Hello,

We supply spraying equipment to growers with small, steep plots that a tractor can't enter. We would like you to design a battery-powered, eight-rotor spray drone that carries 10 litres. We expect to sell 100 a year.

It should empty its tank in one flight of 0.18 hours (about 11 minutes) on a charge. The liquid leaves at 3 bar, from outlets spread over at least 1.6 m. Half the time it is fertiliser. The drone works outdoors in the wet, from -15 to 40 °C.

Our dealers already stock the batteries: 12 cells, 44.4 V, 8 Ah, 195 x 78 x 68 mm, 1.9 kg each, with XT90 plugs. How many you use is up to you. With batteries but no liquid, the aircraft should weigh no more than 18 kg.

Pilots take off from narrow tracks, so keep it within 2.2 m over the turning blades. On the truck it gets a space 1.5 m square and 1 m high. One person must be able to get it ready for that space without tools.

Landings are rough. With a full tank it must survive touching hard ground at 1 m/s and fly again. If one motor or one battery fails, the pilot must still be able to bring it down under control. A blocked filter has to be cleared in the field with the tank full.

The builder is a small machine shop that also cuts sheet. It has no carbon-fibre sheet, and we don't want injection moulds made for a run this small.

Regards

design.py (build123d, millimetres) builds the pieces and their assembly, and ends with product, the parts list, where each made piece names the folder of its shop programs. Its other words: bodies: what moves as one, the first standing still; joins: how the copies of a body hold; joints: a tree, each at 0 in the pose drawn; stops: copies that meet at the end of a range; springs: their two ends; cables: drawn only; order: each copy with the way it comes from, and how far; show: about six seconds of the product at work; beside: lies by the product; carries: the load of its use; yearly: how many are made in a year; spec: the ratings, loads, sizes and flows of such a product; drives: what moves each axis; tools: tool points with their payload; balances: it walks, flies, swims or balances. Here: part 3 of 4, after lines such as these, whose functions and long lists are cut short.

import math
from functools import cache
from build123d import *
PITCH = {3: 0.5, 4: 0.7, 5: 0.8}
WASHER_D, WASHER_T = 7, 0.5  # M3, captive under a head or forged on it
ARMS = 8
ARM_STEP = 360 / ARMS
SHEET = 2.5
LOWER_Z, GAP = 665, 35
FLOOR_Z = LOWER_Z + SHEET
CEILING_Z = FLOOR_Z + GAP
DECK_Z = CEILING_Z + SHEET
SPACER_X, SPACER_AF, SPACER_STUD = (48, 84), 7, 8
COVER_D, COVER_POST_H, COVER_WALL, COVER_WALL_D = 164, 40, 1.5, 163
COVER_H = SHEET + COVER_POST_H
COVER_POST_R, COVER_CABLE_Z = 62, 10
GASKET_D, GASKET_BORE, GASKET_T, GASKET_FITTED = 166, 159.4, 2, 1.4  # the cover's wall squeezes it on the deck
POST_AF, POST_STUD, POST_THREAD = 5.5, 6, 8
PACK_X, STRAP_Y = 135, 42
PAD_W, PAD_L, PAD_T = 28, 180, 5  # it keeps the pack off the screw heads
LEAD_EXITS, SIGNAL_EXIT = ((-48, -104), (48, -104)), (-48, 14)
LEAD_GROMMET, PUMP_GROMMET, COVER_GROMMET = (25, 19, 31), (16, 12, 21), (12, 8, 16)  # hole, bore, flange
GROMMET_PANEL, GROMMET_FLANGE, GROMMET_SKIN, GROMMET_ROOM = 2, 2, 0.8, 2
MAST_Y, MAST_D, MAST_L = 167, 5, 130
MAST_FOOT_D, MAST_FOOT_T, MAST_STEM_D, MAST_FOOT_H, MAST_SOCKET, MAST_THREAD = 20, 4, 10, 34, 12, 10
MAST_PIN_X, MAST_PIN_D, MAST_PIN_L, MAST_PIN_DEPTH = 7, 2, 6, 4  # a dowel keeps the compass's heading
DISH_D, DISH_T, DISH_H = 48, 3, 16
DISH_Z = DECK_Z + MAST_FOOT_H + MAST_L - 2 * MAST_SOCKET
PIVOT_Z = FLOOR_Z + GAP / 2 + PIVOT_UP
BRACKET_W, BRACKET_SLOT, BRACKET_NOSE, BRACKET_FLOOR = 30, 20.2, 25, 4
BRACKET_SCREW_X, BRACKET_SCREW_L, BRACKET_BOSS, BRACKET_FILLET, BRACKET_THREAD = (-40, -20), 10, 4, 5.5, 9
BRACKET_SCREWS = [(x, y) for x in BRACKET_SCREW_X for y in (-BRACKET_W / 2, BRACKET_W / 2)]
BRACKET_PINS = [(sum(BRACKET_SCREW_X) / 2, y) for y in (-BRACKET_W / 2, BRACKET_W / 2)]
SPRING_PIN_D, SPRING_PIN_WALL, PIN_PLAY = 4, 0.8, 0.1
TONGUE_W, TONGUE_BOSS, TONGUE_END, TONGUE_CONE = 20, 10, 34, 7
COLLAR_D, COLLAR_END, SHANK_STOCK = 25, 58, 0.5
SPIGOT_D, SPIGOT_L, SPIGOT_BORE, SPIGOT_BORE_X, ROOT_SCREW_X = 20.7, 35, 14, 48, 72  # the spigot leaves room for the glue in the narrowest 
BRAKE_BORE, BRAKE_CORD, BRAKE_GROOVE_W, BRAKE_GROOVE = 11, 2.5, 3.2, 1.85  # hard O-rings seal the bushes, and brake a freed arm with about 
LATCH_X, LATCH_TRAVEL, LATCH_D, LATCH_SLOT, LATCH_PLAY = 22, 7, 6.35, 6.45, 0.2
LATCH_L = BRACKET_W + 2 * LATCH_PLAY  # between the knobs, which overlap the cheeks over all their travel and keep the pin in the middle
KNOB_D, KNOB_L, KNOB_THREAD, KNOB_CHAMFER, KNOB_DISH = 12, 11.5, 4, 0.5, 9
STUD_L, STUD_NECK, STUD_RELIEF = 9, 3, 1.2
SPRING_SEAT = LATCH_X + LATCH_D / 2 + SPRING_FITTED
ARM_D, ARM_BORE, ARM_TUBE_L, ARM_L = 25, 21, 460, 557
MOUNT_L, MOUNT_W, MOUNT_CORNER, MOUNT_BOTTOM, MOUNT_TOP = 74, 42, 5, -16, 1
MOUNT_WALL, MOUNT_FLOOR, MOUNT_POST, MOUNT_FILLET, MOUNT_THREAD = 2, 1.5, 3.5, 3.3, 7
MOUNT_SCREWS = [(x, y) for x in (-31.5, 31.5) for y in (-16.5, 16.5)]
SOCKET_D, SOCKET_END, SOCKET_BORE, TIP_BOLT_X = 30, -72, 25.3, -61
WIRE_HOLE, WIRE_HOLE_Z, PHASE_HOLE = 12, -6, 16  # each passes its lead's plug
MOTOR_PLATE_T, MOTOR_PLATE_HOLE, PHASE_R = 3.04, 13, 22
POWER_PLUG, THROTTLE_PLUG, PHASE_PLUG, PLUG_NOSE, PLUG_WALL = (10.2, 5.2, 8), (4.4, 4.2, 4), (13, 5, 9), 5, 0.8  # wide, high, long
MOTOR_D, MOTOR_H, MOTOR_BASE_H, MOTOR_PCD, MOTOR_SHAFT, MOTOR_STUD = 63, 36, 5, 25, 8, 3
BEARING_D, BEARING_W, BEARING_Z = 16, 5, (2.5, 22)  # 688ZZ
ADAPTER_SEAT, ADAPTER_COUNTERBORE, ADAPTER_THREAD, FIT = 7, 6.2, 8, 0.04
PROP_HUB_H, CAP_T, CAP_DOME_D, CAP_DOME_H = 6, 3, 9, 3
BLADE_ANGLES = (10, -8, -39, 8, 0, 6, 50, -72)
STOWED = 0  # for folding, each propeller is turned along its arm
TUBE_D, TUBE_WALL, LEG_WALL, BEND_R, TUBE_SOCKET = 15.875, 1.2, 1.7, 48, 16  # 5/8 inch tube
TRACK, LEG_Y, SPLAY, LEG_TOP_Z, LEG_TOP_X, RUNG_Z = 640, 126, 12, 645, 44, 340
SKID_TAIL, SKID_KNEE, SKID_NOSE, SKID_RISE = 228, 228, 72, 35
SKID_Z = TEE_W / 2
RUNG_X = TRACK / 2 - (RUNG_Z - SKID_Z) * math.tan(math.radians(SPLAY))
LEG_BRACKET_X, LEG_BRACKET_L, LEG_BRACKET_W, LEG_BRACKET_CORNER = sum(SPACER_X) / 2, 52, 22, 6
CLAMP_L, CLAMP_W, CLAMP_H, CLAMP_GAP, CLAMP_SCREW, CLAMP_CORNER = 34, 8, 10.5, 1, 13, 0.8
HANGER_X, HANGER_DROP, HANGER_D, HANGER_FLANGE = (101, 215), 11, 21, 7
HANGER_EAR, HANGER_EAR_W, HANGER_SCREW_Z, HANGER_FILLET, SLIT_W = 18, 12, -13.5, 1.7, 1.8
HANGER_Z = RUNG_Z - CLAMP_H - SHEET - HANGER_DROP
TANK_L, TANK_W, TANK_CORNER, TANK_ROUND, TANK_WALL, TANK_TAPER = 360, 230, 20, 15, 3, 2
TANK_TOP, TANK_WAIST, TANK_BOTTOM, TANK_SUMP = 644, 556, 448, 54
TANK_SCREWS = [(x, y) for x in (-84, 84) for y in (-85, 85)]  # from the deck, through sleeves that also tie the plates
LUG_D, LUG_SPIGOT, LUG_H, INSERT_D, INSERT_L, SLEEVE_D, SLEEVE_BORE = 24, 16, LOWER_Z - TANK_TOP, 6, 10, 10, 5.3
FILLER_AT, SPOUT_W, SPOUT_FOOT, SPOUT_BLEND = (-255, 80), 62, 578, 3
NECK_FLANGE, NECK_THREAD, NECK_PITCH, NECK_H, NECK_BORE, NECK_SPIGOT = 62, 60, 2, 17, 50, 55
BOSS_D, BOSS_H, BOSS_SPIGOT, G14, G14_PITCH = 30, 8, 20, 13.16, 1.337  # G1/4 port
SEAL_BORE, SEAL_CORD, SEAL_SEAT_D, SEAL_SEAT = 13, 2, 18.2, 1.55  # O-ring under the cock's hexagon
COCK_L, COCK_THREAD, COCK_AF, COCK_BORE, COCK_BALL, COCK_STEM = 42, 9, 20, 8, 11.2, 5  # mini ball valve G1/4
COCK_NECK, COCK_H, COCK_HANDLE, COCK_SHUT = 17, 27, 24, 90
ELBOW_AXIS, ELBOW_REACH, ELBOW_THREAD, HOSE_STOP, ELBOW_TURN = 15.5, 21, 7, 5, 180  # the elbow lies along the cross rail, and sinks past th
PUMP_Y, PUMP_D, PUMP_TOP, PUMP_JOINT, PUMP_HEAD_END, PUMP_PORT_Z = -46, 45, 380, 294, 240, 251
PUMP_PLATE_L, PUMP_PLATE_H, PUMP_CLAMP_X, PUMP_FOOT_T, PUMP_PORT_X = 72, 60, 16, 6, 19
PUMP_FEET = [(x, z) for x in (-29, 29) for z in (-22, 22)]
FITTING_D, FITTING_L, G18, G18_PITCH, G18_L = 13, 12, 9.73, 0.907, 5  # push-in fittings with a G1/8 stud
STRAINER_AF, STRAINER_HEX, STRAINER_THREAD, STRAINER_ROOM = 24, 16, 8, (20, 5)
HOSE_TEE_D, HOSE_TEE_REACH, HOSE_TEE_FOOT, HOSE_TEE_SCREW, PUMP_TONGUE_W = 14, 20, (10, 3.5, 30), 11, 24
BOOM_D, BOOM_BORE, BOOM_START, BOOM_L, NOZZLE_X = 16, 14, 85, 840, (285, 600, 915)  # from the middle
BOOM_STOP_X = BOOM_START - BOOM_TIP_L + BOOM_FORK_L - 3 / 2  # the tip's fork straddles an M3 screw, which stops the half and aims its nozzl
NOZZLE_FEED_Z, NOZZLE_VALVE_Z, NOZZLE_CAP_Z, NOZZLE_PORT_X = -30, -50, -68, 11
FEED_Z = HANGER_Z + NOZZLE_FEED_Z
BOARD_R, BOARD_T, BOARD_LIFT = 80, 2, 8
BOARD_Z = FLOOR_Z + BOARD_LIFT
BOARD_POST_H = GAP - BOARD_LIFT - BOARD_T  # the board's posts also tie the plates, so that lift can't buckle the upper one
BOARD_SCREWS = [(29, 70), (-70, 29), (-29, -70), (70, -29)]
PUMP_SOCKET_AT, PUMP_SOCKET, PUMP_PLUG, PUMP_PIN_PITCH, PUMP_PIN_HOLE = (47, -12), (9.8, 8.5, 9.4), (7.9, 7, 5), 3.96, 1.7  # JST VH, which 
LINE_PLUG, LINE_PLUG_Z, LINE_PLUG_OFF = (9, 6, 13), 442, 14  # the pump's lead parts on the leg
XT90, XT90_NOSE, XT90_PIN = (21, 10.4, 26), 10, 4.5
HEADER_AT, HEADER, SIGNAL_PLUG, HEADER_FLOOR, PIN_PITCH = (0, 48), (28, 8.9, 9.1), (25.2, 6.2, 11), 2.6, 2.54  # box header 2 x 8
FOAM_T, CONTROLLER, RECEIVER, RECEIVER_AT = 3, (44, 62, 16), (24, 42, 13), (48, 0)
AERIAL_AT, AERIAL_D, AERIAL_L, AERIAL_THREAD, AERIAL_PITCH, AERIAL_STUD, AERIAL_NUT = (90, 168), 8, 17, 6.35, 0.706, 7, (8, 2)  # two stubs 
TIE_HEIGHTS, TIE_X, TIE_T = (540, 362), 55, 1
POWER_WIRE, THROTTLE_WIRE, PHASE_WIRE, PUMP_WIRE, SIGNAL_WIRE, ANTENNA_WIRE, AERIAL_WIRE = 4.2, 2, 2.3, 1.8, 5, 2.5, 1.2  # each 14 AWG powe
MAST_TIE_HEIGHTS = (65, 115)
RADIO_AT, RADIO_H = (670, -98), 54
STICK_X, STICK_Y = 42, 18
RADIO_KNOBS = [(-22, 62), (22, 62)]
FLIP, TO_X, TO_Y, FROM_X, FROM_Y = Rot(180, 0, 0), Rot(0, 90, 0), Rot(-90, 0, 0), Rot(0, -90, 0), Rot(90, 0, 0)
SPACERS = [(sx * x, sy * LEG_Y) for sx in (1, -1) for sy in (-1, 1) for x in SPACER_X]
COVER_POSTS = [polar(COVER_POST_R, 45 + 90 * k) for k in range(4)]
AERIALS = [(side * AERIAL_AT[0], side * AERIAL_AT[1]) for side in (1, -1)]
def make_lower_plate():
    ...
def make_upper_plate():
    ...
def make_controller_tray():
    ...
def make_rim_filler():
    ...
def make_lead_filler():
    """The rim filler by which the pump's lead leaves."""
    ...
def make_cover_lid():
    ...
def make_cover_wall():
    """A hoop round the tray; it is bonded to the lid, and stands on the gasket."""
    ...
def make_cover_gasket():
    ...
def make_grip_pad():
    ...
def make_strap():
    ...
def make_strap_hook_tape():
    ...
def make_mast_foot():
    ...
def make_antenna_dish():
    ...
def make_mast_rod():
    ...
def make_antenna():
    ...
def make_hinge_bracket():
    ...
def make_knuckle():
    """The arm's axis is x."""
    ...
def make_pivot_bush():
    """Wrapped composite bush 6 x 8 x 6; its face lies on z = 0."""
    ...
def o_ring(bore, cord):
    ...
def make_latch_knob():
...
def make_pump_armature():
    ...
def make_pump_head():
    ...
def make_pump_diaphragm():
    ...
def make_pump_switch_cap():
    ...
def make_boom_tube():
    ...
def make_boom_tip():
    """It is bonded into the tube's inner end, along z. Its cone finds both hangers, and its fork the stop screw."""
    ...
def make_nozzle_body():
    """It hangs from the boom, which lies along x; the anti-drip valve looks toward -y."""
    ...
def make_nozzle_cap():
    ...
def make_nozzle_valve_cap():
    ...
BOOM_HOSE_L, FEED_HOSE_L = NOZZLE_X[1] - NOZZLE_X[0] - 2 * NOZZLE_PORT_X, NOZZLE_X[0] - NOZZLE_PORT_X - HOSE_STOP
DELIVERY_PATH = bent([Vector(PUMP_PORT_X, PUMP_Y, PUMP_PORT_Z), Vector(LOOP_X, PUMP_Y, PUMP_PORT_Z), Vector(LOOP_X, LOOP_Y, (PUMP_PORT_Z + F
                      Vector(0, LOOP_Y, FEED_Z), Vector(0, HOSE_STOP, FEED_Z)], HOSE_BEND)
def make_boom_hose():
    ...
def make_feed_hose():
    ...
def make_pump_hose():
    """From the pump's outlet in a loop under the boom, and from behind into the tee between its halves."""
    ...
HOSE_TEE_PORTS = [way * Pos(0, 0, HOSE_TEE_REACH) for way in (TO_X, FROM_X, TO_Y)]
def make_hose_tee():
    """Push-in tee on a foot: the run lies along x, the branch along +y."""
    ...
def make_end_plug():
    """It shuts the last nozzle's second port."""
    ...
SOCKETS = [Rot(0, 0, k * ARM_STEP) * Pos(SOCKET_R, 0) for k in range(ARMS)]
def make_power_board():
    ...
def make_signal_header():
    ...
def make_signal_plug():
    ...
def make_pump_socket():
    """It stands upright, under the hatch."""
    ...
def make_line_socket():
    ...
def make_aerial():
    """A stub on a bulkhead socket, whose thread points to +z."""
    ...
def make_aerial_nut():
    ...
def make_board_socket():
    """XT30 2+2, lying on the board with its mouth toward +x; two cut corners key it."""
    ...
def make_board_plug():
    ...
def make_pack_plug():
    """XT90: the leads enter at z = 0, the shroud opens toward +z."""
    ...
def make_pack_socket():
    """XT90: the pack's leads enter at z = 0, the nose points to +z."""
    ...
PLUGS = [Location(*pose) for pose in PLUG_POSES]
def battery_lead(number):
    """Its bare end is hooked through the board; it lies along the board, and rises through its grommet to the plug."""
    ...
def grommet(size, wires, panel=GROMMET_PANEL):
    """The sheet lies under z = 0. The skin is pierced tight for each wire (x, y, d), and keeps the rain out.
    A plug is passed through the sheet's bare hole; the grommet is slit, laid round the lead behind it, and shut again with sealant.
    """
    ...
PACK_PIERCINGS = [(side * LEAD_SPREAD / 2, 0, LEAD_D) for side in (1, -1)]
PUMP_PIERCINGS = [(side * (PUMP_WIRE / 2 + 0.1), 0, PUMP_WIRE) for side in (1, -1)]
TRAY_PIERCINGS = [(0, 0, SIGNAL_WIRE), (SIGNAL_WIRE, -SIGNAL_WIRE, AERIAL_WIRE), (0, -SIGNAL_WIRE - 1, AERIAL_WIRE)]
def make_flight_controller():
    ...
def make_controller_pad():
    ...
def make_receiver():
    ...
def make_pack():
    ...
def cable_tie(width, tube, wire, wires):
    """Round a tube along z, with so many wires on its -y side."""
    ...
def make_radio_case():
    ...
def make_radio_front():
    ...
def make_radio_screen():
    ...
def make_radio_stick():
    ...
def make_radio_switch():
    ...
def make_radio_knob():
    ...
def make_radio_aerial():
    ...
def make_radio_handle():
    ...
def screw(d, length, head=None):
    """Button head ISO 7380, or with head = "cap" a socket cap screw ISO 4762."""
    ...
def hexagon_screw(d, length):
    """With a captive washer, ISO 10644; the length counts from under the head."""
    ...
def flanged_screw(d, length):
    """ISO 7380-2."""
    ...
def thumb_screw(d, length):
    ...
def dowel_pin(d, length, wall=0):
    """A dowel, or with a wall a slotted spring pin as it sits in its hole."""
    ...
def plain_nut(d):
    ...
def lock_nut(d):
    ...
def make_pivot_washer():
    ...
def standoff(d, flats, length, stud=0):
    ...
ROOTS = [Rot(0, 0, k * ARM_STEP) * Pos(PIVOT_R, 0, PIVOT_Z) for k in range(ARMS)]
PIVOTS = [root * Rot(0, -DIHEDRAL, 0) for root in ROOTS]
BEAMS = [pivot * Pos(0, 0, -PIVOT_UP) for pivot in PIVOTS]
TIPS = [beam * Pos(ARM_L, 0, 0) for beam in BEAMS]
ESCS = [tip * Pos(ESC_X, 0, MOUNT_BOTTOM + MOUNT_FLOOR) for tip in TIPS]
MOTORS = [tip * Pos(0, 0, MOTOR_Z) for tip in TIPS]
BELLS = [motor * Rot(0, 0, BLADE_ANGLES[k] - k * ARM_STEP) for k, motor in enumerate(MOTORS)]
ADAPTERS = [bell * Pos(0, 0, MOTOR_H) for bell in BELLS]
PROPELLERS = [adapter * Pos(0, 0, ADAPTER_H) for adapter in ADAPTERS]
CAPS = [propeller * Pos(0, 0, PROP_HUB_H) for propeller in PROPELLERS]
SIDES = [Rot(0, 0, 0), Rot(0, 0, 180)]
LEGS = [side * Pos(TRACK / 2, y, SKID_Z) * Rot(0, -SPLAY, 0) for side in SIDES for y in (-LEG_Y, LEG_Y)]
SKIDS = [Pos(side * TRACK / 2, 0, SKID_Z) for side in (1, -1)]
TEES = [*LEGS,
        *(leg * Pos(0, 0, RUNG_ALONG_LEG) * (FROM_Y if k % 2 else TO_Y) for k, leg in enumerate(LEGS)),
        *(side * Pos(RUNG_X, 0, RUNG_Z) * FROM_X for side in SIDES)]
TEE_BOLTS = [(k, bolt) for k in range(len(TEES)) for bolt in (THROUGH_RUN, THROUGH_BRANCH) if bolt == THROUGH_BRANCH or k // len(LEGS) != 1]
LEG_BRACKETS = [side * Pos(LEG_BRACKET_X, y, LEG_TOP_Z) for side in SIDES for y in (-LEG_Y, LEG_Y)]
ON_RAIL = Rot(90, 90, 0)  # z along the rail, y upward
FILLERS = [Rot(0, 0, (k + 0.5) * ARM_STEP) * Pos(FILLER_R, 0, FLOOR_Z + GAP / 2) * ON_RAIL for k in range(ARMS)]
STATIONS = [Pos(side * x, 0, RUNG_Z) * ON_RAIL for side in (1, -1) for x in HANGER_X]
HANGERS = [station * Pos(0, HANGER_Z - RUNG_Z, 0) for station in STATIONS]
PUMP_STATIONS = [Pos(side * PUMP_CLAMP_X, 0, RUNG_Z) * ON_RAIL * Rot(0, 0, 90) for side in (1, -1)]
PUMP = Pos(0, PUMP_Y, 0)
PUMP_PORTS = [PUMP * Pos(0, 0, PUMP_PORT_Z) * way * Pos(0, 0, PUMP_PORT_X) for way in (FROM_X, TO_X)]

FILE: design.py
PUMP_BOLTS = [Pos(x, -CLAMP_H, RUNG_Z + z) * TO_Y for x, z in PUMP_FEET]
BOARD = Pos(0, 0, BOARD_Z)
DECK = Pos(0, 0, DECK_Z)
TRAY_Z = DECK_Z + SHEET
HEADER_PLACE = BOARD * Pos(*HEADER_AT, BOARD_T)
STRAPS = [DECK * Pos(x, y) for x in (PACK_X, -PACK_X) for y in (-STRAP_Y, STRAP_Y)]
PUMP_SOCKET_PLACE = BOARD * Pos(*PUMP_SOCKET_AT, BOARD_T)
UP_PUMP_LEG = {z: LEGS[1] * Pos(0, 0, (z - SKID_Z) / math.cos(math.radians(SPLAY))) for z in (*TIE_HEIGHTS, LINE_PLUG_Z)}
LINE_JOINT = UP_PUMP_LEG[LINE_PLUG_Z] * Pos(0, -LINE_PLUG_OFF)
HOSE_TEE = Pos(0, 0, FEED_Z)
HOSE_TEE_BOLTS = [Pos(x, -CLAMP_H, RUNG_Z + z) * TO_Y for x, z in HOSE_TEE_SCREWS]
RADIO = Pos(*RADIO_AT, 0)
BOOMS = [side * Pos(0, 0, HANGER_Z) for side in SIDES]
NOZZLES = [boom * Pos(x, 0, 0) for boom in BOOMS for x in NOZZLE_X]
NOZZLE_PORTS = [nozzle * Pos(0, 0, NOZZLE_FEED_Z) * way * Pos(0, 0, NOZZLE_PORT_X) for nozzle in NOZZLES for way in (FROM_X, TO_X)]
HOSE_PORTS = [port for k, port in enumerate(NOZZLE_PORTS) if k % 6 != 5]
ONWARD_PORTS = (1, 3, 6, 8)
PACKS = [DECK * Pos(x, 0, PAD_T) for x in (-PACK_X, PACK_X)]


def at_each(places, *locals_):
    """Each local place at each of the places."""
    return [place * local for place in places for local in locals_]


def spots(points, z=0, turn=Rot()):
    return [Pos(x, y, z) * turn for x, y in points]


def across(x, y):
    """On the side of an arm at y, looking away from it."""
    return Pos(x, y, 0) * (TO_Y if y > 0 else FROM_Y)


PLACES = {
    "Lower plate": [Pos(0, 0, LOWER_Z)],
    "Upper plate": [Pos(0, 0, CEILING_Z)],
    "Rim filler": FILLERS[1:],
    "Lead filler": FILLERS[:1],
    "Hub spacer": spots(SPACERS, FLOOR_Z),
    "Spacer screw, thread lock": spots(SPACERS, DECK_Z),
    "Controller tray": [DECK],
    "Tray screw": spots(BOARD_SCREWS, TRAY_Z),
    "Cover post": spots(COVER_POSTS, TRAY_Z),
    "Post screw, thread lock": spots(COVER_POSTS, DECK_Z, FLIP),
    "Cover gasket": [DECK],
    "Cover wall": [DECK * Pos(0, 0, GASKET_FITTED)],
    "Cover lid": [DECK * Pos(0, 0, COVER_H)],
    "Lid screw": spots(COVER_POSTS, DECK_Z + COVER_H + SHEET),
    "Grip pad": at_each(SIDES, Pos(PACK_X, 0, DECK_Z)),
    "Pack strap": STRAPS,
    "Strap hook tape": STRAPS,
    "Mast foot": [DECK * Pos(0, MAST_Y)],
    "Mast pin": [DECK * Pos(MAST_PIN_X, MAST_Y, MAST_PIN_DEPTH - MAST_PIN_L)],
    "Mast screw, thread lock": [Pos(0, MAST_Y, CEILING_Z) * FLIP],
    "Mast rod": [DECK * Pos(0, MAST_Y, MAST_FOOT_H - MAST_SOCKET)],
    "Antenna dish": [Pos(0, MAST_Y, DISH_Z)],
    "GPS antenna": [Pos(0, MAST_Y, DISH_Z + DISH_H)],
    "Hinge bracket": ROOTS,
    "Lower bracket screw, thread lock": at_each(ROOTS, *spots(BRACKET_SCREWS, LOWER_Z - PIVOT_Z, FLIP)),
    "Upper bracket screw, thread lock": at_each(ROOTS, *spots(BRACKET_SCREWS, DECK_Z - PIVOT_Z)),
    "Bracket pin": at_each(ROOTS, *spots(BRACKET_PINS, LOWER_Z - PIVOT_Z)),
    "Pivot screw": at_each(ROOTS, Pos(0, -BRACKET_W / 2, 0) * TO_Y),
    "Pivot washer": at_each(ROOTS, across(0, -BRACKET_W / 2)),
    "Pivot nut": at_each(ROOTS, across(0, -BRACKET_W / 2 - 1)),
    "Knuckle": BEAMS[3:],
    "Bright knuckle": BEAMS[:3],
    "Pivot bush": at_each(PIVOTS, *(across(0, side * TONGUE_W / 2) for side in (1, -1))),
    "Brake ring": at_each(PIVOTS, *(across(0, side * (TONGUE_W / 2 - BRAKE_GROOVE + BRACKET_SLOT / 2) / 2) for side in (1, -1))),
    "Latch pin": at_each(PIVOTS, Pos(LATCH_X, 0, 0) * TO_Y),
    "Latch knob": at_each(PIVOTS, *(across(LATCH_X, side * LATCH_L / 2) for side in (1, -1))),
    "Latch spring": at_each(PIVOTS, Pos(SPRING_SEAT, 0, 0) * FROM_X),
    "Arm tube": at_each(BEAMS, Pos(COLLAR_END, 0, 0)),
    "Root screw, thread lock": at_each(BEAMS, *(across(ROOT_SCREW_X, side * ARM_D / 2) for side in (1, -1))),
    "Motor mount": TIPS,
    "Tip bolt": at_each(TIPS, across(TIP_BOLT_X, -SOCKET_D / 2)),
    "Tip nut": at_each(TIPS, across(TIP_BOLT_X, SOCKET_D / 2)),
    "Mount bush": at_each(TIPS, Pos(MOUNT_WALL - MOUNT_L / 2, 0, WIRE_HOLE_Z) * TO_X),
    "Plate bush": at_each(TIPS, Pos(-PHASE_R, 0, MOUNT_TOP) * FLIP),
    "Speed controller": ESCS,
    "Power plug": at_each(ESCS, ESC_SOCKETS[POWER_PLUG]),
    "Throttle plug": at_each(ESCS, ESC_SOCKETS[THROTTLE_PLUG]),
    "Phase plug": at_each(ESCS, ESC_SOCKETS[PHASE_PLUG]),
    "Motor plate": at_each(TIPS, Pos(0, 0, MOUNT_TOP)),
    "Motor plate screw, thread lock": at_each(MOTORS, *spots(MOUNT_SCREWS)),
    "Motor screw, thread lock": at_each(TIPS, *spots(MOTOR_SCREWS, MOUNT_TOP, FLIP)),
    "Motor base": MOTORS,
    "Motor stator": MOTORS,
    "Motor bearing": at_each(MOTORS, *(Pos(0, 0, z) for z in BEARING_Z)),
    "Motor bell": BELLS,
    "Motor magnets": BELLS,
    "Bright adapter": ADAPTERS[0::2],
    "Black adapter": ADAPTERS[1::2],
    "Adapter screw, thread lock": at_each(ADAPTERS, *spots(ADAPTER_SCREWS, ADAPTER_SEAT)),
    "Anticlockwise propeller": PROPELLERS[0::2],
    "Clockwise propeller": PROPELLERS[1::2],
    "Bright cap": CAPS[0::2],
    "Black cap": CAPS[1::2],
    "Propeller screw, thread lock": at_each(CAPS, *spots(PROP_SCREWS, CAP_T)),
    "Leg bracket": LEG_BRACKETS,
    "Leg bolt, thread lock": at_each(LEG_BRACKETS, Pos(0, 0, -LEG_BRACKET_W / 2) * FLIP),
    "Leg": LEGS,
    "Left skid": SKIDS[:1],
    "Right skid": SKIDS[1:],
    "Skid plug": at_each(SKIDS, Pos(0, SKID_TAIL) * TO_Y, Pos(0, -SKID_KNEE) * Rot(90 - SKID_RISE, 0, 0) * Pos(0, 0, SKID_NOSE)),
    "Rung": at_each(SIDES, Pos(RUNG_X, 0, RUNG_Z)),
    "Cross rail": [Pos(0, 0, RUNG_Z)],
    "Tee": TEES,
    "Tee bolt": [TEES[k] * Pos(x, 0, z) * TO_X for k, (x, z) in TEE_BOLTS],
    "Tee nut": [TEES[k] * Pos(-x, 0, z) * FROM_X for k, (x, z) in TEE_BOLTS],
    "Rail clamp": at_each(STATIONS + PUMP_STATIONS, Rot(), Rot(0, 0, 180)),
    "Hanger strip": at_each(BOOMS, Pos(0, 0, HANGER_DROP)),
    "Stop screw, thread lock": at_each(BOOMS, Pos(BOOM_STOP_X, 0, HANGER_DROP + SHEET)),
    "Stop nut": at_each(BOOMS, Pos(BOOM_STOP_X, 0, HANGER_DROP) * FLIP),
    "Boom hanger": HANGERS,
    "Hanger bolt, thread lock": at_each(STATIONS, *(Pos(x, CLAMP_H, 0) * TO_Y for x in (-CLAMP_SCREW, CLAMP_SCREW))),
    "Pinch screw": at_each(HANGERS, Pos(HANGER_EAR_W / 2, HANGER_SCREW_Z, 0) * TO_X),
    "Pump plate": [Pos(0, -CLAMP_H, RUNG_Z) * FROM_Y],
    "Pump clamp bolt": at_each(PUMP_STATIONS, *(Pos(x, CLAMP_H + SHEET, 0) * TO_Y for x in (-CLAMP_SCREW, CLAMP_SCREW))),
    "Pump clamp nut": at_each(PUMP_STATIONS, *(Pos(x, -CLAMP_H, 0) * FROM_Y for x in (-CLAMP_SCREW, CLAMP_SCREW))),
    "Pump bolt": at_each(PUMP_BOLTS, Pos(0, 0, -SHEET - PUMP_FOOT_T) * FLIP),
    "Pump nut": PUMP_BOLTS,
    **{name: [PUMP] for name in ("Pump motor", "Pump end shield", "Pump armature", "Pump head", "Pump diaphragm", "Pump switch cap")},
    "Pump fitting": PUMP_PORTS,
    "Pump collar": at_each(PUMP_PORTS, Pos(0, 0, FITTING_L)),
    "Tank": [Pos(0, 0, TANK_TOP)],
    "Tank lug": spots(TANK_SCREWS, TANK_TOP),
    "Tank insert": spots(TANK_SCREWS, LOWER_Z),
    "Tank sleeve": spots(TANK_SCREWS, CEILING_Z),
    "Tank screw": spots(TANK_SCREWS, DECK_Z),
    **{name: spots([FILLER_AT], TANK_TOP) for name in ("Filler neck", "Filler cap", "Vent valve")},
    "Filler sieve": spots([FILLER_AT], TANK_TOP + NECK_H),
    "Outlet boss": [Pos(0, 0, TANK_BOTTOM)],
    "Outlet seal": [Pos(0, 0, TANK_BOTTOM - BOSS_H + SEAL_SEAT / 2)],
    "Cock body": [COCK],
    "Cock handle": [COCK],
    "Strainer": [STRAINER],
    "Outlet elbow": [ELBOW],
    "Elbow collar": [ELBOW * Pos(ELBOW_REACH, 0, ELBOW_AXIS) * TO_X],
    "Suction hose": [Pos()],
    "Power board": [BOARD],
    "Board spacer": spots(BOARD_SCREWS, BOARD_Z, FLIP),
    "Board post": spots(BOARD_SCREWS, BOARD_Z + BOARD_T),
    "Board screw, thread lock": spots(BOARD_SCREWS, LOWER_Z, FLIP),
    "Board socket": at_each([BOARD * Pos(0, 0, BOARD_T)], *SOCKETS),
    "Board plug": at_each([BOARD * Pos(0, 0, BOARD_T)], *SOCKETS),
    "Signal header": [HEADER_PLACE],
    "Signal plug": [HEADER_PLACE * Pos(0, 0, HEADER_FLOOR)],
    "Pump socket": [PUMP_SOCKET_PLACE],
    "Pump plug": [PUMP_SOCKET_PLACE * Pos(0, 0, PUMP_SOCKET[2])],
    "Line plug": [LINE_JOINT],
    "Line socket": [LINE_JOINT],
    "Pack plug": PLUGS,
    **{name: [Pos()] for name in ("First red lead", "First black lead", "Second red lead", "Second black lead")},
    "Lead grommet": spots(LEAD_EXITS, CEILING_Z + GROMMET_PANEL),
    "Tray grommet": [Pos(*SIGNAL_EXIT, DECK_Z + GROMMET_PANEL)],
    "Pump grommet": [FILLERS[0] * Pos(0, 0, GROMMET_PANEL)],

    "Cover grommet": [DECK * Pos(0, COVER_WALL_D / 2, GASKET_FITTED + COVER_CABLE_Z) * TO_Y],
    "Controller pad": [Pos(0, 0, TRAY_Z)],
    "Flight controller": [Pos(0, 0, TRAY_Z + FOAM_T)],
    "Receiver": [Pos(*RECEIVER_AT, TRAY_Z)],
    "Aerial": spots(AERIALS, LOWER_Z),
    "Aerial nut": spots(AERIALS, FLOOR_Z),
    "Cable tie": [*(UP_PUMP_LEG[z] for z in TIE_HEIGHTS), Pos(TIE_X, 0, RUNG_Z) * ON_RAIL * Rot(0, 0, 180)],
    "Mast tie": [DECK * Pos(0, MAST_Y, z) for z in MAST_TIE_HEIGHTS],
    "Boom tube": at_each(BOOMS, Pos(BOOM_START, 0, 0)),
    "Boom tip": at_each(BOOMS, Pos(BOOM_START, 0, 0) * ON_RAIL),
    "Nozzle body": NOZZLES,
    "Nozzle cap": NOZZLES,
    "Nozzle valve cap": at_each(NOZZLES, Pos(0, -38, NOZZLE_VALVE_Z) * FROM_Y),
    "Nozzle fitting": HOSE_PORTS,
    "Nozzle collar": at_each(HOSE_PORTS, Pos(0, 0, FITTING_L)),
    "Boom hose": [HOSE_PORTS[k] for k in ONWARD_PORTS],
    "Feed hose": NOZZLE_PORTS[0::6],
    "End plug": NOZZLE_PORTS[5::6],
    "Hose tee": [HOSE_TEE],
    "Hose tee collar": at_each([HOSE_TEE], *HOSE_TEE_PORTS),
    "Hose tee bolt": at_each(HOSE_TEE_BOLTS, Pos(0, 0, HOSE_TEE_FOOT[1])),
    "Hose tee nut": at_each(HOSE_TEE_BOLTS, Pos(0, 0, -SHEET) * FLIP),
    "Pump hose": [Pos()],
    "Battery pack": PACKS,
    "Pack socket": at_each(PLUGS, Pos(0, 0, 2 * XT90[2] - XT90_NOSE) * FLIP),
    **{name: [RADIO] for name in ("Radio case", "Radio front", "Radio aerial", "Radio handle")},
    "Radio screen": [RADIO * Pos(-3, -43, RADIO_H)],
    "Radio stick": at_each([RADIO], *spots([(-STICK_X, STICK_Y), (STICK_X, STICK_Y)], RADIO_H - 6)),
    "Radio knob": at_each([RADIO], *spots(RADIO_KNOBS, RADIO_H)),
    "Radio switch": at_each([RADIO], *spots([(-56, 56), (-42, 60), (42, 60), (56, 56)], RADIO_H)),
}


def copies(name, piece):
    return [place * piece for place in PLACES[name]]


if __name__ == "__main__":
    knuckle = make_knuckle()
    assembly = Compound(children=[
        *copies("Lower plate", make_lower_plate()),  # Lower plate
        *copies("Upper plate", make_upper_plate()),  # Upper plate
        *copies("Rim filler", make_rim_filler()),  # Rim filler
        *copies("Lead filler", make_lead_filler()),  # Lead filler
        *copies("Hub spacer", standoff(4, SPACER_AF, GAP, SPACER_STUD)),  # Hub spacer
        *copies("Spacer screw, thread lock", screw(4, 8)),  # Spacer screw, thread lock
        *copies("Controller tray", make_controller_tray()),  # Controller tray
        *copies("Tray screw", screw(3, 10)),  # Tray screw
        *copies("Cover post", standoff(3, POST_AF, COVER_POST_H)),  # Cover post
        *copies("Post screw, thread lock", screw(3, 8)),  # Post screw, thread lock
        *copies("Cover gasket", make_cover_gasket()),  # Cover gasket
        *copies("Cover wall", make_cover_wall()),  # Cover wall
        *copies("Cover lid", make_cover_lid()),  # Cover lid
        *copies("Lid screw", screw(3, 8)),  # Lid screw
        *copies("Grip pad", make_grip_pad()),  # Grip pad
        *copies("Pack strap", make_strap()),  # Pack strap
        *copies("Strap hook tape", make_strap_hook_tape()),  # Strap hook tape
        *copies("Mast foot", make_mast_foot()),  # Mast foot
        *copies("Mast pin", dowel_pin(MAST_PIN_D, MAST_PIN_L)),  # Mast pin
        *copies("Mast screw, thread lock", screw(4, 10)),  # Mast screw, thread lock
        *copies("Mast rod", make_mast_rod()),  # Mast rod
        *copies("Antenna dish", make_antenna_dish()),  # Antenna dish
        *copies("GPS antenna", make_antenna()),  # GPS antenna
        *copies("Hinge bracket", make_hinge_bracket()),  # Hinge bracket
        *copies("Lower bracket screw, thread lock", hexagon_screw(3, BRACKET_SCREW_L)),  # Lower bracket screw, thread lock
        *copies("Upper bracket screw, thread lock", flanged_screw(3, BRACKET_SCREW_L)),  # Upper bracket screw, thread lock
        *copies("Bracket pin", dowel_pin(SPRING_PIN_D, DECK_Z - LOWER_Z, SPRING_PIN_WALL)),  # Bracket pin
        *copies("Pivot screw", make_pivot_screw()),  # Pivot screw
        *copies("Pivot washer", make_pivot_washer()),  # Pivot washer
        *copies("Pivot nut", lock_nut(5)),  # Pivot nut
        *copies("Knuckle", knuckle),  # Knuckle
        *copies("Bright knuckle", knuckle),  # Bright knuckle
        *copies("Pivot bush", make_pivot_bush()),  # Pivot bush
        *copies("Brake ring", o_ring(BRAKE_BORE, BRAKE_CORD)),  # Brake ring
        *copies("Latch pin", make_latch_pin()),  # Latch pin
        *copies("Latch knob", make_latch_knob()),  # Latch knob
        *copies("Latch spring", make_latch_spring()),  # Latch spring
        *copies("Arm tube", make_arm_tube()),  # Arm tube
        *copies("Root screw, thread lock", screw(3, 5)),  # Root screw, thread lock
        *copies("Motor mount", make_motor_mount()),  # Motor mount
        *copies("Tip bolt", screw(3, 35)),  # Tip bolt
        *copies("Tip nut", lock_nut(3)),  # Tip nut
        *copies("Mount bush", wire_bush(WIRE_HOLE, 4)),  # Mount bush
        *copies("Plate bush", wire_bush(PHASE_HOLE, 3)),  # Plate bush
        *copies("Speed controller", make_speed_controller()),  # Speed controller
        *copies("Power plug", cable_plug(POWER_PLUG)),  # Power plug
        *copies("Throttle plug", cable_plug(THROTTLE_PLUG)),  # Throttle plug
        *copies("Phase plug", cable_plug(PHASE_PLUG)),  # Phase plug
        *copies("Motor plate", make_motor_plate()),  # Motor plate
        *copies("Motor plate screw, thread lock", screw(3, 8)),  # Motor plate screw, thread lock
        *copies("Motor screw, thread lock", screw(3, 8)),  # Motor screw, thread lock
        *copies("Motor base", make_motor_base()),  # Motor base
        *copies("Motor stator", make_motor_stator()),  # Motor stator
        *copies("Motor bearing", make_motor_bearing()),  # Motor bearing
        *copies("Motor bell", make_motor_bell()),  # Motor bell
        *copies("Motor magnets", make_motor_magnets()),  # Motor magnets
        *copies("Bright adapter", make_propeller_adapter()),  # Bright adapter
        *copies("Black adapter", make_propeller_adapter()),  # Black adapter
        *copies("Adapter screw, thread lock", screw(3, 12, "cap")),  # Adapter screw, thread lock
        *copies("Anticlockwise propeller", make_anticlockwise_propeller()),  # Anticlockwise propeller
        *copies("Clockwise propeller", make_clockwise_propeller()),  # Clockwise propeller
        *copies("Bright cap", make_propeller_cap()),  # Bright cap
        *copies("Black cap", make_propeller_cap()),  # Black cap
        *copies("Propeller screw, thread lock", screw(3, 16)),  # Propeller screw, thread lock
        *copies("Leg bracket", make_leg_bracket()),  # Leg bracket
        *copies("Leg bolt, thread lock", screw(4, 25, "cap")),  # Leg bolt, thread lock
        *copies("Leg", make_leg()),  # Leg
        *copies("Left skid", make_left_skid()),  # Left skid
        *copies("Right skid", make_right_skid()),  # Right skid
        *copies("Skid plug", make_skid_plug()),  # Skid plug
        *copies("Rung", make_rung()),  # Rung
        *copies("Cross rail", make_cross_rail()),  # Cross rail
        *copies("Tee", make_tee()),  # Tee
        *copies("Tee bolt", screw(3, 25)),  # Tee bolt
        *copies("Tee nut", lock_nut(3)),  # Tee nut
        *copies("Rail clamp", make_rail_clamp()),  # Rail clamp
        *copies("Hanger strip", make_hanger_strip()),  # Hanger strip
        *copies("Stop screw, thread lock", screw(3, 20)),  # Stop screw, thread lock
        *copies("Stop nut", plain_nut(3)),  # Stop nut
        *copies("Boom hanger", make_boom_hanger()),  # Boom hanger
        *copies("Hanger bolt, thread lock", screw(3, 30)),  # Hanger bolt, thread lock
        *copies("Pinch screw", thumb_screw(3, HANGER_EAR_W)),  # Pinch screw
        *copies("Pump plate", make_pump_plate()),  # Pump plate
        *copies("Pump clamp bolt", screw(3, 30)),  # Pump clamp bolt
        *copies("Pump clamp nut", lock_nut(3)),  # Pump clamp nut
        *copies("Pump bolt", screw(3, 16)),  # Pump bolt
        *copies("Pump nut", lock_nut(3)),  # Pump nut
        *copies("Pump motor", make_pump_motor()),  # Pump motor
        *copies("Pump end shield", make_pump_end_shield()),  # Pump end shield
        *copies("Pump armature", make_pump_armature()),  # Pump armature
        *copies("Pump head", make_pump_head()),  # Pump head
        *copies("Pump diaphragm", make_pump_diaphragm()),  # Pump diaphragm
        *copies("Pump switch cap", make_pump_switch_cap()),  # Pump switch cap
        *copies("Pump fitting", make_fitting()),  # Pump fitting
        *copies("Pump collar", make_fitting_collar()),  # Pump collar
        *copies("Tank", make_tank()),  # Tank
        *copies("Tank lug", make_tank_lug()),  # Tank lug
        *copies("Tank insert", sleeve(INSERT_D, 5, INSERT_L)),  # Tank insert
        *copies("Tank sleeve", sleeve(SLEEVE_D, SLEEVE_BORE, GAP)),  # Tank sleeve
        *copies("Tank screw", screw(5, 50)),  # Tank screw
        *copies("Filler neck", make_filler_neck()),  # Filler neck
        *copies("Filler sieve", make_filler_sieve()),  # Filler sieve
        *copies("Filler cap", make_filler_cap()),  # Filler cap
        *copies("Vent valve", make_vent_valve()),  # Vent valve
        *copies("Outlet boss", make_outlet_boss()),  # Outlet boss
        *copies("Outlet seal", o_ring(SEAL_BORE, SEAL_CORD)),  # Outlet seal
        *copies("Cock body", make_cock_body()),  # Cock body
        *copies("Cock handle", make_cock_handle()),  # Cock handle
        *copies("Strainer", make_strainer()),  # Strainer
        *copies("Outlet elbow", make_outlet_elbow()),  # Outlet elbow
        *copies("Elbow collar", make_fitting_collar()),  # Elbow collar
        *copies("Suction hose", make_suction_hose()),  # Suction hose
        *copies("Power board", make_power_board()),  # Power board
        *copies("Board spacer", standoff(3, POST_AF, BOARD_LIFT, POST_STUD)),  # Board spacer
        *copies("Board post", standoff(3, POST_AF, BOARD_POST_H)),  # Board post
        *copies("Board screw, thread lock", screw(3, 8)),  # Board screw, thread lock
        *copies("Board socket", make_board_socket()),  # Board socket
        *copies("Board plug", make_board_plug()),  # Board plug
        *copies("Signal header", make_signal_header()),  # Signal header
        *copies("Signal plug", make_signal_plug()),  # Signal plug
        *copies("Pump socket", make_pump_socket()),  # Pump socket
        *copies("Pump plug", cable_plug(PUMP_PLUG)),  # Pump plug
        *copies("Line plug", cable_plug(LINE_PLUG)),  # Line plug
        *copies("Line socket", make_line_socket()),  # Line socket
        *copies("Pack plug", make_pack_plug()),  # Pack plug
        *copies("First red lead", battery_lead(0)),  # First red lead
        *copies("First black lead", battery_lead(1)),  # First black lead
        *copies("Second red lead", battery_lead(2)),  # Second red lead
        *copies("Second black lead", battery_lead(3)),  # Second black lead
        *copies("Lead grommet", grommet(LEAD_GROMMET, PACK_PIERCINGS)),  # Lead grommet
        *copies("Tray grommet", grommet(LEAD_GROMMET, TRAY_PIERCINGS)),  # Tray grommet
        *copies("Pump grommet", grommet(PUMP_GROMMET, PUMP_PIERCINGS)),  # Pump grommet
        *copies("Cover grommet", grommet(COVER_GROMMET, [(0, 0, ANTENNA_WIRE)], COVER_WALL)),  # Cover grommet
        *copies("Controller pad", make_controller_pad()),  # Controller pad
        *copies("Flight controller", make_flight_controller()),  # Flight controller
        *copies("Receiver", make_receiver()),  # Receiver
        *copies("Aerial", make_aerial()),  # Aerial
        *copies("Aerial nut", make_aerial_nut()),  # Aerial nut
        *copies("Cable tie", cable_tie(3.6, TUBE_D, PUMP_WIRE, 2)),  # Cable tie
        *copies("Mast tie", cable_tie(2.5, MAST_D, ANTENNA_WIRE, 1)),  # Mast tie
        *copies("Boom tube", make_boom_tube()),  # Boom tube
        *copies("Boom tip", make_boom_tip()),  # Boom tip
        *copies("Nozzle body", make_nozzle_body()),  # Nozzle body
        *copies("Nozzle cap", make_nozzle_cap()),  # Nozzle cap
        *copies("Nozzle valve cap", make_nozzle_valve_cap()),  # Nozzle valve cap
        *copies("Nozzle fitting", make_fitting()),  # Nozzle fitting
        *copies("Nozzle collar", make_fitting_collar()),  # Nozzle collar
        *copies("Boom hose", make_boom_hose()),  # Boom hose
        *copies("Feed hose", make_feed_hose()),  # Feed hose
        *copies("End plug", make_end_plug()),  # End plug
        *copies("Hose tee", make_hose_tee()),  # Hose tee
        *copies("Hose tee collar", make_fitting_collar()),  # Hose tee collar
        *copies("Hose tee bolt", screw(3, 12)),  # Hose tee bolt
        *copies("Hose tee nut", lock_nut(3)),  # Hose tee nut
        *copies("Pump hose", make_pump_hose()),  # Pump hose
        *copies("Battery pack", make_pack()),  # Battery pack
        *copies("Pack socket", make_pack_socket()),  # Pack socket
        *copies("Radio case", make_radio_case()),  # Radio case
        *copies("Radio front", make_radio_front()),  # Radio front
        *copies("Radio aerial", make_radio_aerial()),  # Radio aerial
        *copies("Radio handle", make_radio_handle()),  # Radio handle
        *copies("Radio screen", make_radio_screen()),  # Radio screen
        *copies("Radio stick", make_radio_stick()),  # Radio stick
        *copies("Radio knob", make_radio_knob()),  # Radio knob
        *copies("Radio switch", make_radio_switch()),  # Radio switch
    ])


# ================================================================ the product
def at(place, x=0.0, y=0.0, z=0.0):
    return [round(v, 3) for v in (place * Pos(x, y, z)).position]


def way(place, x=0.0, y=0.0, z=0.0):
    return [round(v, 6) for v in ((place * Pos(x, y, z)).position - place.position).normalized()]


def named(name, part=0, parts=1):
    """The copies of a piece, or one of so many equal shares of them."""
    count = len(PLACES[name]) // parts
    return [f"{name}-{part * count + k + 1}" for k in range(count)]


def on_arm(k, *names):
    """The copies of these pieces that belong to arm k."""
    found = []
    for name in names:
        if name == "Knuckle":
            found.append(f"Bright knuckle-{k + 1}" if k < 3 else f"Knuckle-{k - 2}")
        elif name in ("adapter", "cap"):
            found.append(f"{'Black' if k % 2 else 'Bright'} {name}-{k // 2 + 1}")
        elif name == "propeller":
            found.append(f"{'Clockwise' if k % 2 else 'Anticlockwise'} propeller-{k // 2 + 1}")
        else:
            found += named(name, k, ARMS)
    return found


def place_of(copy):
    name, _, number = copy.rpartition("-")
    return PLACES[name][int(number) - 1]


def put(copies_, side, travel):
    """One step: side is a way in the product's frame."""
    return {"put": list(copies_), "from": list(side), "travel": travel}


def along(copies_, travel, x=0, y=0, z=1):
    """Steps for copies that each come in along their own axis; those that come the same way share a step."""
    steps = {}
    for copy in copies_:
        steps.setdefault(tuple(way(place_of(copy), x, y, z)), []).append(copy)
    return [put(some, side, travel) for side, some in steps.items()]


def threaded(*copies_):
    return {"put": list(copies_), "in_place": "threaded"}


def made(folder, material, finish, **more):
    return {"folder": folder, "material": material, "finish": finish, **more}


def unit(name, material, finish, grams, **more):
    return {"bought": name, "material": material, "finish": finish, "grams": grams, **more}


def thread(male, d, pitch, z0, z1, x=0, y=0):
    return {"male": male, "d": d, "pitch": pitch, "from": [x, y, z0], "to": [x, y, z1]}


def ports(x, z):
    """Two G1/8 ports that face outward on opposite sides of the z axis."""
    return [{"male": False, "d": G18, "pitch": G18_PITCH, "from": [side * x, 0, z], "to": [side * (x - G18_L - 1), 0, z]} for side in (1, -1)]


def standard(name):
    """All fasteners are stainless: the spray is fertiliser as often as not."""
    return {"bought": name, "finish": STAINLESS}


ABOVE, BELOW = (0, 0, 1), (0, 0, -1)
ALLOY, HUB_LAMINATE, LAMINATE, STAINLESS = "aluminium 6061-T6", "G10 laminate", "phenolic laminate", "stainless steel"
BLACK, BRIGHT, CARBON, TEAL, RED, YELLOW = "#17181a anodised", "aluminium", "#2b2e33 plastic", "#12a5a8 plastic", "#d21f2b plastic", "#f0b02c plastic"
MOTOR = "brushless outrunner motor 5518, 180 KV, 44.4 V, 900 W, 24 slots, 22 poles, shaft 8"
PUMP_UNIT = "diaphragm pump with DC motor, 12 V 30 W, 3 l/min, 5 bar, pressure switch and suppression capacitor"
NOZZLE = "spray nozzle 110-01 flat fan, with boom clamp, screen and anti-drip valve"
TRANSMITTER = "radio transmitter, 2.4 GHz, 9 channels"
STRAP = "hook-and-loop strap 20 x 400"
PUSH_ELBOW = "push-in swivel elbow G1/4, 8 mm tube, 10 bar"
HOSE = "polyurethane hose 8 x 5, {:.0f} long"
VENTED_CAP = "screw cap M60 x 2, with liner and umbrella vent valve"
BALL_VALVE = "shut-off ball cock G1/4, male to female, nickel-plated, PTFE seats, 15 bar"
SEALING_TEE = "self-sealing push-in tee with mounting foot, 8 mm tube, 10 bar"
GROMMET = "rubber grommet, blind, for a {0} mm hole, {0} x {1}, {3} mm panel"

PIECES = {
    "Lower plate": made("lower_plate", HUB_LAMINATE, CARBON),
    "Upper plate": made("upper_plate", HUB_LAMINATE, CARBON),
    "Rim filler": made("rim_filler", LAMINATE, "#232427 plastic"),
    "Lead filler": made("lead_filler", LAMINATE, "#232427 plastic"),
    "Controller tray": made("controller_tray", LAMINATE, CARBON),
    "Cover lid": made("cover_lid", LAMINATE, CARBON),
    "Cover wall": made("cover_wall", "ASA", "black plastic"),
    "Cover gasket": made("cover_gasket", "foam", "black rubber"),  # closed-cell EPDM, self-adhesive
    "Grip pad": made("grip_pad", "rubber EPDM", "black rubber"),
    "Mast foot": made("mast_foot", ALLOY, BLACK),
    "Antenna dish": made("antenna_dish", ALLOY, BLACK),
    "Hinge bracket": made("hinge_bracket", ALLOY, BLACK),
    "Knuckle": made("knuckle", ALLOY, BLACK),
    "Bright knuckle": made("knuckle", ALLOY, BRIGHT),
    "Latch pin": made("latch_pin", "stainless steel 303", STAINLESS,
                      threads=[thread(True, KNOB_THREAD, PITCH[KNOB_THREAD], side * (LATCH_L / 2 + STUD_L), side * (LATCH_L / 2 + STUD_RELIEF)) for side in (1, -1)]),
    "Latch knob": made("latch_knob", ALLOY, "#c4161c anodised", threads=[thread(False, KNOB_THREAD, PITCH[KNOB_THREAD], 0, KNOB_L)]),  # set with thread lock
    "Latch spring": made("latch_spring", "stainless steel 304", STAINLESS),
    "Motor mount": made("motor_mount", ALLOY, BLACK),
    "Motor plate": made("motor_plate", ALLOY, BLACK),
    "Bright adapter": made("propeller_adapter", ALLOY, BRIGHT),
    "Black adapter": made("propeller_adapter", ALLOY, BLACK),
    "Bright cap": made("propeller_cap", ALLOY, BRIGHT),
    "Black cap": made("propeller_cap", ALLOY, BLACK),
    "Leg bracket": made("leg_bracket", ALLOY, BLACK),
    "Leg": made("leg", ALLOY, BRIGHT),
    "Left skid": made("left_skid", ALLOY, BRIGHT),
    "Right skid": made("right_skid", ALLOY, BRIGHT),
    "Rung": made("rung", ALLOY, BRIGHT),
    "Cross rail": made("cross_rail", ALLOY, BRIGHT),
    "Tee": made("tee", ALLOY, BRIGHT),
    "Rail clamp": made("rail_clamp", ALLOY, BLACK),
    "Boom hanger": made("boom_hanger", ALLOY, BLACK),
    "Boom tip": made("boom_tip", ALLOY, BLACK),
    "Hanger strip": made("hanger_strip", LAMINATE, CARBON),
    "Pump plate": made("pump_plate", LAMINATE, CARBON),
    "Tank": made("tank", "HDPE", "#eef0ee plastic"),
    "Tank lug": made("tank_lug", "HDPE", "white plastic"),
    "Filler neck": made("filler_neck", "HDPE", "white plastic", threads=[thread(True, NECK_THREAD, NECK_PITCH, NECK_H, TANK_WALL + 4)]),
    "Outlet boss": made("outlet_boss", "HDPE", "white plastic"),
    "Power board": made("power_board", "FR4", "black plastic"),

    "Arm tube": unit("carbon fibre tube 25 x 21 x 460, cross-drilled", "carbon fibre", "#30343b plastic", 103),
    "Boom tube": unit("carbon fibre tube 16 x 14 x 840", "carbon fibre", "#30343b plastic", 62),
    "Mast rod": unit("carbon fibre rod 5 x 130", "carbon fibre", "black plastic", 4),
    "Anticlockwise propeller": unit("carbon propeller 19 x 6.3, anticlockwise", "carbon fibre", "#3b4049 plastic", 42),
    "Clockwise propeller": unit("carbon propeller 19 x 6.3, clockwise", "carbon fibre", "#3b4049 plastic", 42),
    "Motor base": unit(MOTOR, "aluminium", BLACK, 34, threads=[thread(False, 3, PITCH[3], 0, 6, *p) for p in MOTOR_SCREWS]),
    "Motor stator": unit(MOTOR, "copper on silicon steel", "copper", 165),
    "Motor bearing": unit(MOTOR, "bearing steel", "steel", 4),
    "Motor bell": unit(MOTOR, "aluminium and steel", BLACK, 78, threads=[thread(False, 3, PITCH[3], MOTOR_H, MOTOR_H - 6, *p) for p in ADAPTER_SCREWS]),
    "Motor magnets": unit(MOTOR, "neodymium", "nickel", 45),
    "Speed controller": unit("brushless speed controller ESC, 12S 44.4 V, 40 A, current limit, potted, with heat sink and sockets", "aluminium", BLACK, 30),
    "Power plug": unit("XT30 cable plug, 30 A", "PA6", YELLOW, 1),
    "Throttle plug": unit("cable plug, 2 poles, 1.5 mm, keyed", "pa66", "white plastic", 0.1),
    "Phase plug": unit("MR30 motor plug, 3 poles, 30 A", "PA6", YELLOW, 1.5),
    "Flight controller": unit("flight controller 5 V, with gyroscopes, accelerometers, barometer and pump output", "ABS", "#8a8d92 plastic", 50),
    "Controller pad": unit("self-adhesive damping foam pad 44 x 62 x 3", "foam", "#55585c plastic", 1),
    "Receiver": unit("radio receiver 5 V, 2.4 GHz, 9 channels", "ABS", "black plastic", 12),
    "Aerial": unit("stub aerial 2.4 GHz on an SMA bulkhead socket, with coaxial lead", "brass", "black plastic", 4, threads=[thread(True, AERIAL_THREAD, AERIAL_PITCH, 0, AERIAL_STUD)]),
    "Aerial nut": unit("nut 1/4-36 for an SMA socket, nickel-plated", "brass", "nickel", 0.4, threads=[thread(False, AERIAL_THREAD, AERIAL_PITCH, 0, AERIAL_NUT[1])]),
    "GPS antenna": unit("GPS antenna with compass, 5 V", "ASA", "white plastic", 28),
    "Board socket": unit("XT30 2+2 board socket, 30 A", "PA6", YELLOW, 2),
    "Board plug": unit("XT30 2+2 cable plug, 30 A", "PA6", YELLOW, 2),
    "Signal header": unit("box header 2 x 8, 2.54 mm, with latch ramp", "pbt", "black plastic", 2),
    "Signal plug": unit("cable plug 2 x 8, 2.54 mm, keyed, with latch", "pbt", "grey plastic", 2),
    "Pump socket": unit("JST VH board socket, 2 poles, 10 A", "pa66", "white plastic", 0.7),
    "Pump plug": unit("JST VH cable plug, 2 poles, 10 A", "pa66", "white plastic", 0.6),
    "Line plug": unit("in-line plug, 2 poles, 10 A, keyed", "pa66", RED, 1),
    "Line socket": unit("in-line socket, 2 poles, 10 A, keyed", "pa66", RED, 1),
    "Pack plug": unit("XT90 plug, 90 A", "PA6", YELLOW, 9),
    **{f"{which} {colour} lead": unit(f"silicone cable 8 AWG, {colour}", "silicone", finish, 15)
       for which in ("First", "Second") for colour, finish in (("red", "#d8391f plastic"), ("black", "black rubber"))},
    "Battery pack": unit("lithium polymer battery pack 12S, 44.4 V 8 Ah, 15 C, with balance protection and thermistor", "lithium polymer", "#3a3d42 plastic", 1890),
    "Pack socket": unit("XT90 anti-spark socket, 90 A", "PA6", YELLOW, 9),
    "Pack strap": unit(STRAP, "webbing", RED, 6),
    "Strap hook tape": unit(STRAP, "webbing", "#222226 plastic", 2, flexible=True),
    **{name: unit(GROMMET.format(*size, panel), "rubber EPDM", "black rubber", grams, flexible=True)
       for name, size, panel, grams in (("Lead grommet", LEAD_GROMMET, GROMMET_PANEL, 3), ("Tray grommet", LEAD_GROMMET, GROMMET_PANEL, 3), ("Pump grommet", PUMP_GROMMET, GROMMET_PANEL, 1.3),
                                        ("Cover grommet", COVER_GROMMET, COVER_WALL, 0.8))},
    "Mount bush": unit(f"split cable bush for a {WIRE_HOLE} mm hole, 4 long, nylon", "pa66", "black plastic", 0.2),
    "Plate bush": unit(f"split cable bush for a {PHASE_HOLE} mm hole, 3 long, nylon", "pa66", "black plastic", 0.2),
    "Skid plug": unit("ribbed tube plug for 5/8 inch tube", "TPE", "black plastic", 1),
    "Cable tie": unit("cable tie 3.6 x 140, nylon", "pa66", "black plastic", 0.4, flexible=True),
    "Mast tie": unit("cable tie 2.5 x 100, nylon", "pa66", "black plastic", 0.2, flexible=True),
    "Pump motor": unit(PUMP_UNIT, "steel", "#17181a paint", 150),
    "Pump end shield": unit(PUMP_UNIT, "zinc steel", "zinc steel", 18),
    "Pump armature": unit(PUMP_UNIT, "copper on silicon steel", "copper", 130),
    "Pump head": unit(PUMP_UNIT, "PP", "#cfcab2 plastic", 42, threads=ports(PUMP_PORT_X, PUMP_PORT_Z)),
    "Pump diaphragm": unit(PUMP_UNIT, "rubber EPDM", "black rubber", 4),
    "Pump switch cap": unit(PUMP_UNIT, "PP", "black plastic", 8),
    "Pump fitting": unit(PUMP_UNIT, "brass", "brass", 8, threads=[thread(True, G18, G18_PITCH, 0, -G18_L)]),
    "Pump collar": unit(PUMP_UNIT, "pom", "#2440d0 plastic", 0.4),
    "Filler sieve": unit("filling sieve for a 50 mm neck, 20 mesh", "PP", "white plastic", 6),
    "Filler cap": unit(VENTED_CAP, "PP", "white plastic", 18, threads=[thread(False, NECK_THREAD, NECK_PITCH, TANK_WALL + 1.5, NECK_H)]),
    "Vent valve": unit(VENTED_CAP, "rubber FKM", "black rubber", 0.3),
    "Cock body": unit(BALL_VALVE, "brass", "nickel", 62,
                      threads=[thread(True, G14, G14_PITCH, COCK_L / 2 - COCK_THREAD, COCK_L / 2), thread(False, G14, G14_PITCH, -COCK_L / 2, COCK_THREAD - COCK_L / 2)]),
    "Cock handle": unit(BALL_VALVE, "pa66", "black plastic", 7),
    "Strainer": unit("in-line strainer G1/4 male-female, 50 mesh, with sealing ring", "PP", "#d9dad6 plastic", 5,
                     threads=[thread(True, G14, G14_PITCH, 0, STRAINER_THREAD), thread(False, G14, G14_PITCH, -STRAINER_HEX, ELBOW_THREAD + 1 - STRAINER_HEX)]),
    "Outlet seal": {"bought": f"ORING {SEAL_BORE}x{SEAL_CORD}", "material": "rubber FKM", "finish": "black rubber"},
    "Brake ring": {"bought": f"ORING {BRAKE_BORE}x{BRAKE_CORD}", "material": "rubber FKM", "finish": "black rubber"},  # 90 Shore A
    "Outlet elbow": unit(PUSH_ELBOW, "pbt", "#d9dad6 plastic", 12, threads=[thread(True, G14, G14_PITCH, 0, -ELBOW_THREAD)]),
    "Elbow collar": unit(PUSH_ELBOW, "pom", "#d9dad6 plastic", 0.4),
    "Suction hose": unit(HOSE.format(SUCTION_PATH.length), "TPU", "clear", 9, flexible=True),
    "Boom hose": unit(HOSE.format(BOOM_HOSE_L), "TPU", "clear", 11, flexible=True),
    "Feed hose": unit(HOSE.format(FEED_HOSE_L), "TPU", "clear", 10, flexible=True),
    "Pump hose": unit(HOSE.format(DELIVERY_PATH.length), "TPU", "clear", 10, flexible=True),
    "Hose tee": unit(SEALING_TEE, "pbt", "black plastic", 14),
    "Hose tee collar": unit(SEALING_TEE, "pom", "#2440d0 plastic", 0.4),
    "End plug": unit("screw plug G1/8 with O-ring", "PP", "black plastic", 1, threads=[thread(True, G18, G18_PITCH, 0, -G18_L)]),
    "Nozzle body": unit(NOZZLE, "PP", "black plastic", 30, threads=ports(NOZZLE_PORT_X, NOZZLE_FEED_Z)),
    "Nozzle cap": unit(NOZZLE, "pom", TEAL, 8),
    "Nozzle valve cap": unit(NOZZLE, "pom", "#2cb6cf plastic", 4),
    "Nozzle fitting": unit(NOZZLE, "brass", "brass", 8, threads=[thread(True, G18, G18_PITCH, 0, -G18_L)]),
    "Nozzle collar": unit(NOZZLE, "pom", "#2440d0 plastic", 0.4),
    "Radio case": unit(TRANSMITTER, "ASA", "#1c1d20 plastic", 760),
    "Radio front": unit(TRANSMITTER, "ASA", "#c3c6cc paint", 60),
    "Radio screen": unit(TRANSMITTER, "PC", "#6f737b plastic", 20),
    "Radio stick": unit(TRANSMITTER, "aluminium", BRIGHT, 4),
    "Radio knob": unit(TRANSMITTER, "ASA", "black plastic", 1),
    "Radio switch": unit(TRANSMITTER, STAINLESS, "chrome", 3),
    "Radio aerial": unit(TRANSMITTER, "ASA", "black plastic", 8),
    "Radio handle": unit(TRANSMITTER, STAINLESS, "chrome", 12),

    "Pivot screw": unit("shoulder screw 6 x 30, M5, ISO 7379, stainless A4-80", STAINLESS, STAINLESS, 10.4, threads=[thread(True, 5, PITCH[5], -2.4, -9.5)]),
    "Pivot bush": unit("wrapped composite bush 6 x 8 x 6, bronze-backed", "bronze", "bronze", 1),
    "Bracket pin": unit("slotted spring pin 4 x 40, ISO 8752, stainless", STAINLESS, STAINLESS, 2.4),
    "Lower bracket screw, thread lock": unit("hexagon screw with captive washer M3 x 10, ISO 10644, stainless", STAINLESS, STAINLESS, 0.9,  # a spanner reaches it over the legs and the tank
                                             threads=[thread(True, 3, PITCH[3], 0, WASHER_T - BRACKET_SCREW_L)]),
    "Upper bracket screw, thread lock": unit("flanged button head screw M3 x 10, ISO 7380-2, stainless", STAINLESS, STAINLESS, 0.7, threads=[thread(True, 3, PITCH[3], 0, -BRACKET_SCREW_L)]),
    "Pinch screw": unit("knurled thumb screw M3 x 12, DIN 464, stainless", STAINLESS, STAINLESS, 3.9, threads=[thread(True, 3, PITCH[3], 0, -HANGER_EAR_W)]),
    "Hub spacer": unit("male-female hexagon standoff M4 x 35 + 8, aluminium", "aluminium", BLACK, 4,
                       threads=[thread(True, 4, PITCH[4], 0, -SPACER_STUD), thread(False, 4, PITCH[4], GAP, GAP - POST_THREAD)]),
    "Cover post": unit("hexagon standoff M3 x 40, female-female, aluminium", "aluminium", BLACK, 2.5,
                       threads=[thread(False, 3, PITCH[3], 0, POST_THREAD), thread(False, 3, PITCH[3], COVER_POST_H, COVER_POST_H - POST_THREAD)]),
    "Board spacer": unit("male-female hexagon standoff M3 x 8 + 6, stainless", STAINLESS, STAINLESS, 1.7,
                         threads=[thread(True, 3, PITCH[3], 0, -POST_STUD), thread(False, 3, PITCH[3], BOARD_LIFT, 2)]),
    "Board post": unit("hexagon standoff M3 x 25, female-female, stainless", STAINLESS, STAINLESS, 4.5,
                       threads=[thread(False, 3, PITCH[3], 0, POST_THREAD), thread(False, 3, PITCH[3], BOARD_POST_H, BOARD_POST_H - POST_THREAD)]),
    "Tank sleeve": unit("spacer sleeve 5.3 x 10 x 35, aluminium", "aluminium", BLACK, 5.3),
    "Tank insert": {"bought": f"INSERT M5x{INSERT_L}"},
    "Mast pin": standard(f"ISO2338 {MAST_PIN_D}x{MAST_PIN_L}"),
    "Pivot washer": standard("ISO7089 M5"),
    "Pivot nut": standard("ISO7040 M5"),
    "Stop nut": standard("ISO4032 M3"),
    **{name: standard("ISO10511 M3") for name in ("Tip nut", "Tee nut", "Pump clamp nut", "Pump nut", "Hose tee nut")},
    **{name: standard("ISO7380 M3x8") for name in ("Post screw, thread lock", "Lid screw", "Board screw, thread lock", "Motor plate screw, thread lock", "Motor screw, thread lock")},
    **{name: standard("ISO7380 M3x16") for name in ("Propeller screw, thread lock", "Pump bolt")},
    **{name: standard("ISO7380 M3x30") for name in ("Hanger bolt, thread lock", "Pump clamp bolt")},
    "Root screw, thread lock": standard("ISO7380 M3x5"),
    "Tray screw": standard("ISO7380 M3x10"),
    "Hose tee bolt": standard("ISO7380 M3x12"),
    "Stop screw, thread lock": standard("ISO7380 M3x20"),

    "Tee bolt": standard("ISO7380 M3x25"),
    "Tip bolt": standard("ISO7380 M3x35"),
    "Adapter screw, thread lock": standard("ISO4762 M3x12"),
    "Spacer screw, thread lock": standard("ISO7380 M4x8"),
    "Mast screw, thread lock": standard("ISO7380 M4x10"),
    "Leg bolt, thread lock": standard("ISO4762 M4x25"),
    "Tank screw": standard("ISO7380 M5x50"),
}

MOTOR_PARTS = ("Motor base", "Motor stator", "Motor bearing", "Motor bell", "Motor magnets")
PUMP_PARTS = [copy for name, piece in PIECES.items() if piece.get("bought") == PUMP_UNIT for copy in named(name)]
RADIO_PARTS = [copy for name, piece in PIECES.items() if piece.get("bought") == TRANSMITTER for copy in named(name)]
NOZZLE_PARTS, PORT_PARTS = ("Nozzle body", "Nozzle cap", "Nozzle valve cap"), ("Nozzle fitting", "Nozzle collar")
BOARD_PARTS = [*named("Board socket"), "Signal header-1", "Pump socket-1"]
ESC_PLUGS = ("Power plug", "Throttle plug", "Phase plug")
BOOM_PARTS = ("Boom tube", "Boom tip", *NOZZLE_PARTS, *PORT_PARTS, "Boom hose", "Feed hose", "End plug")
TEE_TUBES = [*((("Left skid-1", "Right skid-1")[k // 2], leg) for k, leg in enumerate(named("Leg"))), *((leg, f"Rung-{k // 2 + 1}") for k, leg in enumerate(named("Leg"))),
             *((rung, "Cross rail-1") for rung in named("Rung"))]

BODIES = {"frame": ["Lower plate-1"], "pump shaft": ["Pump armature-1"], "cock": ["Cock handle-1"]}
JOINTS = [{"name": "pump", "type": "hinge", "on": "frame", "moves": "pump shaft", "at": at(PUMP, z=PUMP_JOINT), "axis": [0, 0, 1]},
          {"name": "cock", "type": "hinge", "on": "frame", "moves": "cock", "at": at(COCK), "axis": [0, 1, 0], "range": [0, COCK_SHUT], "holds_by": ["Cock handle-1", "Cock body-1"]}]
DRIVES = [{"joint": "pump", "by": ["Pump motor-1", "Pump armature-1"], "rated": 0.05, "peak": 0.1, "speed": 3500 * 6}]
JOINS, STOPS, SPRINGS = [], [], []
OVER_BOOM = {0: "boom 1", ARMS // 2: "boom 2"}
STOW = {f"rotor {k + 1}": (STOWED - BLADE_ANGLES[k] + k * ARM_STEP) % 180 for k in range(ARMS)}
